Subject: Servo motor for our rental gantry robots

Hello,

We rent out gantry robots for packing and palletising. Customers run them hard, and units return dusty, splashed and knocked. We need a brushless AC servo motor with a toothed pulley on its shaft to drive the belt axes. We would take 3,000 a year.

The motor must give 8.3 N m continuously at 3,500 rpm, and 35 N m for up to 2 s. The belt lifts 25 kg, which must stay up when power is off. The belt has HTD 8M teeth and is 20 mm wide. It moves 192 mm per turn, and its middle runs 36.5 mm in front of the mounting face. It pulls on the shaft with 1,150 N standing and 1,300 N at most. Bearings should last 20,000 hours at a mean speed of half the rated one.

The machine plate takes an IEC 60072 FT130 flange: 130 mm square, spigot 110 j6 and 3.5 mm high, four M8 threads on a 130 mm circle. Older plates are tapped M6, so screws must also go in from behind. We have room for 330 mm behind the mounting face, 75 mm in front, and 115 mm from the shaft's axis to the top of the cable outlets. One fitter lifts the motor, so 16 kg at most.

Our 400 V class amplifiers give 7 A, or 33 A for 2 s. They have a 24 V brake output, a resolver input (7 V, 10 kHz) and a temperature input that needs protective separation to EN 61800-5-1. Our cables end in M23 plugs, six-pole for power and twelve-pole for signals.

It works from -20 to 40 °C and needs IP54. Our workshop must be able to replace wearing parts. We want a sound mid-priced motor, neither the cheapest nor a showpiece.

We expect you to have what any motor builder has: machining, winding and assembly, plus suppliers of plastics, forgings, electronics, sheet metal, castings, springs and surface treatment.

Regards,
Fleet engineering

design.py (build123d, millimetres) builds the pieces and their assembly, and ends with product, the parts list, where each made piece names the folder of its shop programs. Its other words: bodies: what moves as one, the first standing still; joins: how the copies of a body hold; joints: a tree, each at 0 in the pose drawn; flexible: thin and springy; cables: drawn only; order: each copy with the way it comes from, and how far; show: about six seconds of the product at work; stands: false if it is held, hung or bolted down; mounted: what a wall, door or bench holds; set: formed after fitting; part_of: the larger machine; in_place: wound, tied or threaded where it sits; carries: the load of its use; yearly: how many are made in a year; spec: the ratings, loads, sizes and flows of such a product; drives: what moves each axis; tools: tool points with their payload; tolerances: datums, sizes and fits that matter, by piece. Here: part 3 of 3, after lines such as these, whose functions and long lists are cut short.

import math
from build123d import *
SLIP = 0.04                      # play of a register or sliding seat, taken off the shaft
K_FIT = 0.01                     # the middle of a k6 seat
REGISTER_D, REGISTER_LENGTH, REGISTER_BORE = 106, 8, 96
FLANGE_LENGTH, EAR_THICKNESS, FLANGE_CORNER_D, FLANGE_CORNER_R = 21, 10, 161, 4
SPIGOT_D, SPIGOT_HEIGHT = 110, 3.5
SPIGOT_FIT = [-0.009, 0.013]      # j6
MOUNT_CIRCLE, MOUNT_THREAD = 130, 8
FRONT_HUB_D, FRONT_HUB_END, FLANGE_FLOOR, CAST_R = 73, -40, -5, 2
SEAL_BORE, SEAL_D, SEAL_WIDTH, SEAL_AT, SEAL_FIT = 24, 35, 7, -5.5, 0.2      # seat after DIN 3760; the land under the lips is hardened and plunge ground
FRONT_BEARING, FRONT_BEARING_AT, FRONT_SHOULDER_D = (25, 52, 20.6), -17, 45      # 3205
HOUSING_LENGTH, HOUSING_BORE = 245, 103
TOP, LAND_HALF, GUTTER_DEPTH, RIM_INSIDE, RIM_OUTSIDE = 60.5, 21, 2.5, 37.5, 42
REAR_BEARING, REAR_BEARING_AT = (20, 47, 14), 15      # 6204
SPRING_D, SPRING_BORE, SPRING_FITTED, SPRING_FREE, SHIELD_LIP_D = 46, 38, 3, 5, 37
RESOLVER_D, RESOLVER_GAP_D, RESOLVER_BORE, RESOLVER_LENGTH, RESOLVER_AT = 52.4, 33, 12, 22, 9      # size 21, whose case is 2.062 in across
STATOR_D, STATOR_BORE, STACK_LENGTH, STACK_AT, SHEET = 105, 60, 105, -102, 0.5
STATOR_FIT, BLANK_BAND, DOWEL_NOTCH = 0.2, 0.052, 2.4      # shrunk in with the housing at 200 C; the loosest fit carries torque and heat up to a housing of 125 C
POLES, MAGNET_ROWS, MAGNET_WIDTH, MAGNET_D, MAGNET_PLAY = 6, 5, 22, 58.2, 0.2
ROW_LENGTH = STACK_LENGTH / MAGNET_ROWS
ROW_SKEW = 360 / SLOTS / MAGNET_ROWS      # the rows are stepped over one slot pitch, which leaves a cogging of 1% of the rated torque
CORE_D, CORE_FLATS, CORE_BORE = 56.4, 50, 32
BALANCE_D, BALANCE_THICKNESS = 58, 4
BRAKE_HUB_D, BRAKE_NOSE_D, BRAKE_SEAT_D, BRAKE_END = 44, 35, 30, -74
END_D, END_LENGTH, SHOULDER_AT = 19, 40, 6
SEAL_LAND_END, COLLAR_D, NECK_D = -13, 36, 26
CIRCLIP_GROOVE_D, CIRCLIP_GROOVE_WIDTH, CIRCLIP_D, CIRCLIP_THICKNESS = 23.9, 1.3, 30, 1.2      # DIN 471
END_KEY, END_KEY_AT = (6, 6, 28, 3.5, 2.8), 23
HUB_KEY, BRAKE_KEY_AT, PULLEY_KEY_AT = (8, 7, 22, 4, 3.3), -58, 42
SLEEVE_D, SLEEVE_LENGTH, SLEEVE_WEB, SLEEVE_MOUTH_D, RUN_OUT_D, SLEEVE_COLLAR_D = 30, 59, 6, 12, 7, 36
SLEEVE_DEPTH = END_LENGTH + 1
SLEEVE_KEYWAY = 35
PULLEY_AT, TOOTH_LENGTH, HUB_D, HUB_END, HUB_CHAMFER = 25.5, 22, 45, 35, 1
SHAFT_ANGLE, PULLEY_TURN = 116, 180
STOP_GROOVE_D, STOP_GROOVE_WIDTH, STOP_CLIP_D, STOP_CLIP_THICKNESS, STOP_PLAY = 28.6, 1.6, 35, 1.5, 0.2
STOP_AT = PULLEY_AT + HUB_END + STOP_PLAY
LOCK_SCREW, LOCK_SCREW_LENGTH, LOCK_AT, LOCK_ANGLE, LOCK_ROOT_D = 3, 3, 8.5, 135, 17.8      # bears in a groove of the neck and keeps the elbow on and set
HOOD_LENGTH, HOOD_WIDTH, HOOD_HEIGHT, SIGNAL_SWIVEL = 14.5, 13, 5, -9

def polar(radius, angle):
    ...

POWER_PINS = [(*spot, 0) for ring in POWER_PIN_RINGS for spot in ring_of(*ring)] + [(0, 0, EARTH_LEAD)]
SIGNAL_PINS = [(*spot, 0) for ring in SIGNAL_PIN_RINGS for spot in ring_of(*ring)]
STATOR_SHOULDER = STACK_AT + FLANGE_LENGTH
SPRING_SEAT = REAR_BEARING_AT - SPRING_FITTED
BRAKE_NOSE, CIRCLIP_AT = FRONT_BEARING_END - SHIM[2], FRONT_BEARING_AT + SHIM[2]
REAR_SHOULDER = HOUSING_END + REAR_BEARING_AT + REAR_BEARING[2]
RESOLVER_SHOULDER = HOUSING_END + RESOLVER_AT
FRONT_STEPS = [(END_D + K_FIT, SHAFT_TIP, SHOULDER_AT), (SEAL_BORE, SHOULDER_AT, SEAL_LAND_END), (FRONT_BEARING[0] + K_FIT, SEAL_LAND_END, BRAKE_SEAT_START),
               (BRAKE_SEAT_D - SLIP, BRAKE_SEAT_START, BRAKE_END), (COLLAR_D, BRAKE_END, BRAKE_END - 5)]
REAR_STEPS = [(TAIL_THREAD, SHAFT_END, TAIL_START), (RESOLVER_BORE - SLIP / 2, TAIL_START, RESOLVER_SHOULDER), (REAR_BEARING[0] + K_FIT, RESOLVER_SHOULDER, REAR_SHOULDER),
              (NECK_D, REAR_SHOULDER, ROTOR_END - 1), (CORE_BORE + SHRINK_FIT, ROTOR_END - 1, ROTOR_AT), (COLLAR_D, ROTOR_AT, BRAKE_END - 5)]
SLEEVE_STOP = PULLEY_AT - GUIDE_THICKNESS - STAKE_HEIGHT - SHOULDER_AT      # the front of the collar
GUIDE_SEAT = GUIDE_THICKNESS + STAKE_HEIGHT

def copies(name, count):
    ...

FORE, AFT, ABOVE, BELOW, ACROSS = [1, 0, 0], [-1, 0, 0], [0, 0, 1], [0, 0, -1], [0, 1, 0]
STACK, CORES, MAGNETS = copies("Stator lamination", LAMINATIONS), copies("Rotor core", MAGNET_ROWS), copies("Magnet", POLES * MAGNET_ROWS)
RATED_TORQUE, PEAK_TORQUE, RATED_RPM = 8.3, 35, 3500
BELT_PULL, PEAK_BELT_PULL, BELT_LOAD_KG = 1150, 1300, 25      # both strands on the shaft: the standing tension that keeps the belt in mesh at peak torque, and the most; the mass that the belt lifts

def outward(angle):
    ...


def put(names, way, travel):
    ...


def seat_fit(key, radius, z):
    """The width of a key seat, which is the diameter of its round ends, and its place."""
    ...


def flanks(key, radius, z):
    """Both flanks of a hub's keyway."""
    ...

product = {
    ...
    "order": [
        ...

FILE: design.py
        {"group": "rotor", "steps": [
            {"put": ["Shaft-1"]}, put("Balancing ring-1", AFT, 200), *[put(core, AFT, 200) for core in CORES], put("Balancing ring-2", AFT, 90),
            *[put(magnet, outward(90 + k * 360 / POLES + (k // POLES - (MAGNET_ROWS - 1) / 2) * ROW_SKEW), 15) for k, magnet in enumerate(MAGNETS)],
            {"put": ["Rotor bandage-1"], "in_place": "wound"},
            put(["Rear bearing inner-1", "Rear bearing outer-1"], AFT, 55), put("Hub key-1", outward(0), 15), put(["Brake magnet-1", "Brake armature-1"], FORE, 125),
            put("Shim pack-1", FORE, 90), put(["Front bearing inner-1", "Front bearing outer-1"], FORE, 90), put("Shim pack-2", FORE, 70), put("Circlip-1", FORE, 70),
            put("@flange", FORE, 95), put(copies("Brake screw seal", 3), FORE, 20), put(copies("Brake screw, thread lock", 3), FORE, 60),
            # The brake's gap lies open here and is checked with a feeler gauge. The brake plug is mated as the rotor goes in, 45 mm before it is home; here it rides along
            put("Brake socket-1", AFT, 60), put("Brake socket screw, thread lock-1", AFT, 15), put("Brake plug-1", AFT, 15)]},
        {"group": "guard", "steps": [{"put": ["Lead guard-1"]}, put("Phase socket-1", AFT, 40), put("Phase socket screw-1", AFT, 25)]},
        {"group": "shield", "steps": [{"put": ["Rear shield-1"]}, put("Register O-ring-2", FORE, 35), put(copies("Grommet", 2), FORE, 20), put("Wave spring-1", FORE, 25)]},
        {"group": "pulley", "steps": [{"put": ["Pulley-1"]}, put("Pulley flange-1", AFT, 10), put("Pulley flange-2", FORE, 20)]},
        {"put": ["Housing-1"]}, put("Stator dowel-1", ABOVE, 15), put("@stator", AFT, 200), put("@guard", FORE, 65),
        # The receptacles go on while both ends are open: their plugs drop through foot and bush, and are taken from inside.
        put(copies("Lead bush", 2), ABOVE, 15), put(copies("Foot O-ring", 2), ABOVE, 10),
        put(["Power receptacle foot-1", "Signal receptacle foot-1"], ABOVE, 15), put(copies("Receptacle screw, thread lock", 8), ABOVE, 20), put(copies("Neck O-ring", 2), ABOVE, 10),
        put(["Power receptacle elbow-1", "Power insert-1", *copies("Power contact", len(POWER_PINS))], ABOVE, 20),
        put(["Signal receptacle elbow-1", "Signal insert-1", *copies("Signal contact", len(SIGNAL_PINS))], ABOVE, 20), put(copies("Barrel O-ring", 2), FORE, 25),
        *[put(screw, [*polar(1, LOCK_ANGLE + swivel), 0], 10) for screw, swivel in zip(copies("Elbow screw, thread lock", 2), (0, SIGNAL_SWIVEL))],
        # The plugs of the signal and sensor leads are passed through the shield's grommets before it is pushed home.
        put("Phase plug-1", FORE, 40), put("@rotor", FORE, 275), put("@shield", AFT, 55),
        put(copies("Tie bolt seal", 4), AFT, 20), put(copies("Tie bolt", 4), AFT, 290),
        put(["Resolver stator-1", "Resolver rotor-1"], AFT, 40), put("Resolver nut, thread lock-1", AFT, 20), put("Resolver clamp-1", AFT, 15), put(copies("Clamp screw, thread lock", 3), AFT, 20),
        put("Feedback board-1", AFT, 20), put(copies("Board screw, thread lock", 2), AFT, 25),
        put("Cover gasket-1", AFT, 10), put(copies("Cover spacer", 4), AFT, 10), put("Rear cover-1", AFT, 10), put(copies("Cover screw, thread lock", 4), AFT, 20), put("Rating plate-1", ABOVE, 10),
        put("Shaft key-1", outward(0), 10), put("Pulley sleeve-1", FORE, 45), put("Centre screw, thread lock-1", FORE, 40), put("Hub key-2", outward(PULLEY_TURN), 10),
        put("@pulley", FORE, 50), put("Pulley circlip-1", FORE, 15), put("Set screw, thread lock-1", outward(0), 15),
    ],
    "show": [{"move": {"shaft": 720}, "seconds": 2}, {"move": {"shaft": 810}, "seconds": 1}, {"move": {"shaft": 900}, "seconds": 1}, {"move": {"shaft": 0}, "seconds": 2}],
    "carries": [{"on": ["Pulley-1"], "newtons": BELT_PULL}],
    # Bores in line for the air gap; shoulders along the shaft for the brake's gap, the wave spring's travel and the resolver's overlap
    "tolerances": {
        "Housing": {"general": "ISO 2768-mK", "datums": [[0, TOP - 2, 0], [0, REGISTER_D / 2, -5]],
                    "features": [{"at": [0, -REGISTER_D / 2, -5], "size": "H7"}, {"at": [0, -REGISTER_D / 2, 5 - HOUSING_LENGTH], "size": "H7", "position": 0.05},
                                 {"at": [0, -STATOR_D / 2, STATOR_SHOULDER - STACK_LENGTH / 2], "size": "js7", "position": 0.05}, {"at": [0, TOP - 2, -HOUSING_LENGTH], "place": 0.1}]},
        "Front flange": {"general": "ISO 2768-mK", "datums": [[0, TOP - 2, -FLANGE_LENGTH], [0, (REGISTER_D - SLIP) / 2, -FLANGE_LENGTH - 1]],
                         "features": [{"at": [0, (REGISTER_D - SLIP) / 2, -FLANGE_LENGTH - 1], "size": "js7"}, {"at": [0, SPIGOT_D / 2, 1], "size": SPIGOT_FIT, "position": 0.05},
                                      {"at": [0, FRONT_BEARING[1] / 2, FRONT_BEARING_AT - 5], "size": "H7", "position": 0.03, "ra": 0.8},
                                      {"at": [0, SEAL_D / 2, SEAL_AT - SEAL_WIDTH / 2], "size": "H8", "position": 0.05, "ra": 1.6},
                                      {"at": [0, FRONT_BEARING[1] / 2 - 2, FRONT_BEARING_AT], "place": 0.03}, {"at": [0, FRONT_HUB_D / 2 - 4, FRONT_HUB_END], "place": 0.03}]},
        "Rear shield": {"general": "ISO 2768-mK", "datums": [[0, TOP - 2, 0], [0, (REGISTER_D - SLIP) / 2, 1]],
                        "features": [{"at": [0, (REGISTER_D - SLIP) / 2, 1], "size": "js7"}, {"at": [0, RESOLVER_D / 2, 0], "size": "H7", "position": 0.05},
                                     {"at": [0, REAR_BEARING[1] / 2, REAR_BEARING_AT + 5], "size": "H7", "position": 0.03, "ra": 0.8},
                                     *[{"at": [0, SHIELD_LIP_D / 2 + 2, z], "place": 0.1} for z in (SPRING_SEAT, RESOLVER_AT)]]},
        "Shaft": {"general": "ISO 2768-mK", "datums": [[0, COLLAR_D / 2 - 1.5, BRAKE_END], [0, (FRONT_BEARING[0] + K_FIT) / 2, FRONT_BEARING_AT - 5]],
                  "features": [*[{"at": [0, diameter / 2, (start + end) / 2], "size": "js5", "ra": 0.4} for diameter, start, end in (FRONT_STEPS[0], FRONT_STEPS[2], REAR_STEPS[2], REAR_STEPS[4])],
                               *[{"at": [0, diameter / 2, (start + end) / 2], "size": "js6", "position": 0.02, "ra": 0.8} for diameter, start, end in (FRONT_STEPS[3], REAR_STEPS[1])],
                               {"at": [0, SEAL_BORE / 2, SEAL_AT - SEAL_WIDTH / 2], "size": "h8", "position": 0.02, "ra": 0.2},
                               *seat_fit(END_KEY, END_D / 2 - 2, END_KEY_AT), *seat_fit(HUB_KEY, BRAKE_SEAT_D / 2 - 2, BRAKE_KEY_AT),
                               {"at": [0, CIRCLIP_GROOVE_D / 2 + 0.3, CIRCLIP_AT + CIRCLIP_GROOVE_WIDTH], "place": 0.05}, {"at": [0, NECK_D / 2 - 1.5, REAR_SHOULDER], "place": 0.1},
                               {"at": [0, RESOLVER_BORE / 2 + 1.5, RESOLVER_SHOULDER], "place": 0.1}]},
        "Rotor core": {"general": "ISO 2768-mK", "features": [{"at": [0, CORE_BORE / 2, ROW_LENGTH / 2], "size": "js5"}]},
        "Stator lamination": {"general": "ISO 2768-mK", "features": [{"at": [0, -(STATOR_D + STATOR_FIT) / 2, SHEET / 2], "size": [-BLANK_BAND, BLANK_BAND]}, {"at": [0, -STATOR_BORE / 2, SHEET / 2], "size": "js10"}]},
        "Balancing ring": {"general": "ISO 2768-mK", "features": [{"at": [0, CORE_BORE / 2, BALANCE_THICKNESS / 2], "size": "js6"}]},
        "Pulley sleeve": {"general": "ISO 2768-mK", "features": [{"at": [0, END_D / 2, SLEEVE_DEPTH / 2], "size": "H7"},
                                                                 {"at": [0, (SLEEVE_D - SLIP) / 2, SLEEVE_LENGTH / 2], "size": "js6", "position": 0.02, "ra": 0.8},
                                                                 *flanks(END_KEY, END_D / 2 + 1.5, SLEEVE_KEYWAY / 2), *seat_fit(HUB_KEY, 2 - SLEEVE_D / 2, PULLEY_KEY_AT - SHOULDER_AT),
                                                                 {"at": [0, SLEEVE_D / 2 + 1, SLEEVE_STOP], "place": 0.05},
                                                                 {"at": [0, STOP_GROOVE_D / 2 + 0.3, STOP_AT - SHOULDER_AT + STOP_GROOVE_WIDTH], "place": 0.05}]},
        "Pulley": {"general": "ISO 2768-mK", "features": [{"at": [0, SLEEVE_D / 2, TOOTH_LENGTH / 2], "size": "H7", "ra": 1.6}, *flanks(HUB_KEY, SLEEVE_D / 2 + 1.5, TOOTH_LENGTH / 2),
                                                          *[{"at": [0, SLEEVE_D / 2 + 2, z], "place": 0.05} for z in (-GUIDE_SEAT, HUB_END)]]},
    },
    "stands": False,
    "mounted": ["Front flange-1"],
    "part_of": "belt axis of a gantry robot",      # belt and belt guard belong to that machine
    "spec": {"grams": 12500, "volts": 400, "watts": 3300, "ip": 54, "rpm": RATED_RPM, "celsius": [-20, 40], "mates": [["Front flange-1", f"PCD {MOUNT_CIRCLE}"]],
             "loads": [{"joint": "shaft", "newton_metres": PEAK_TORQUE}, {"on": "Pulley-1", "newtons": PEAK_BELT_PULL, "way": BELOW}]},
}
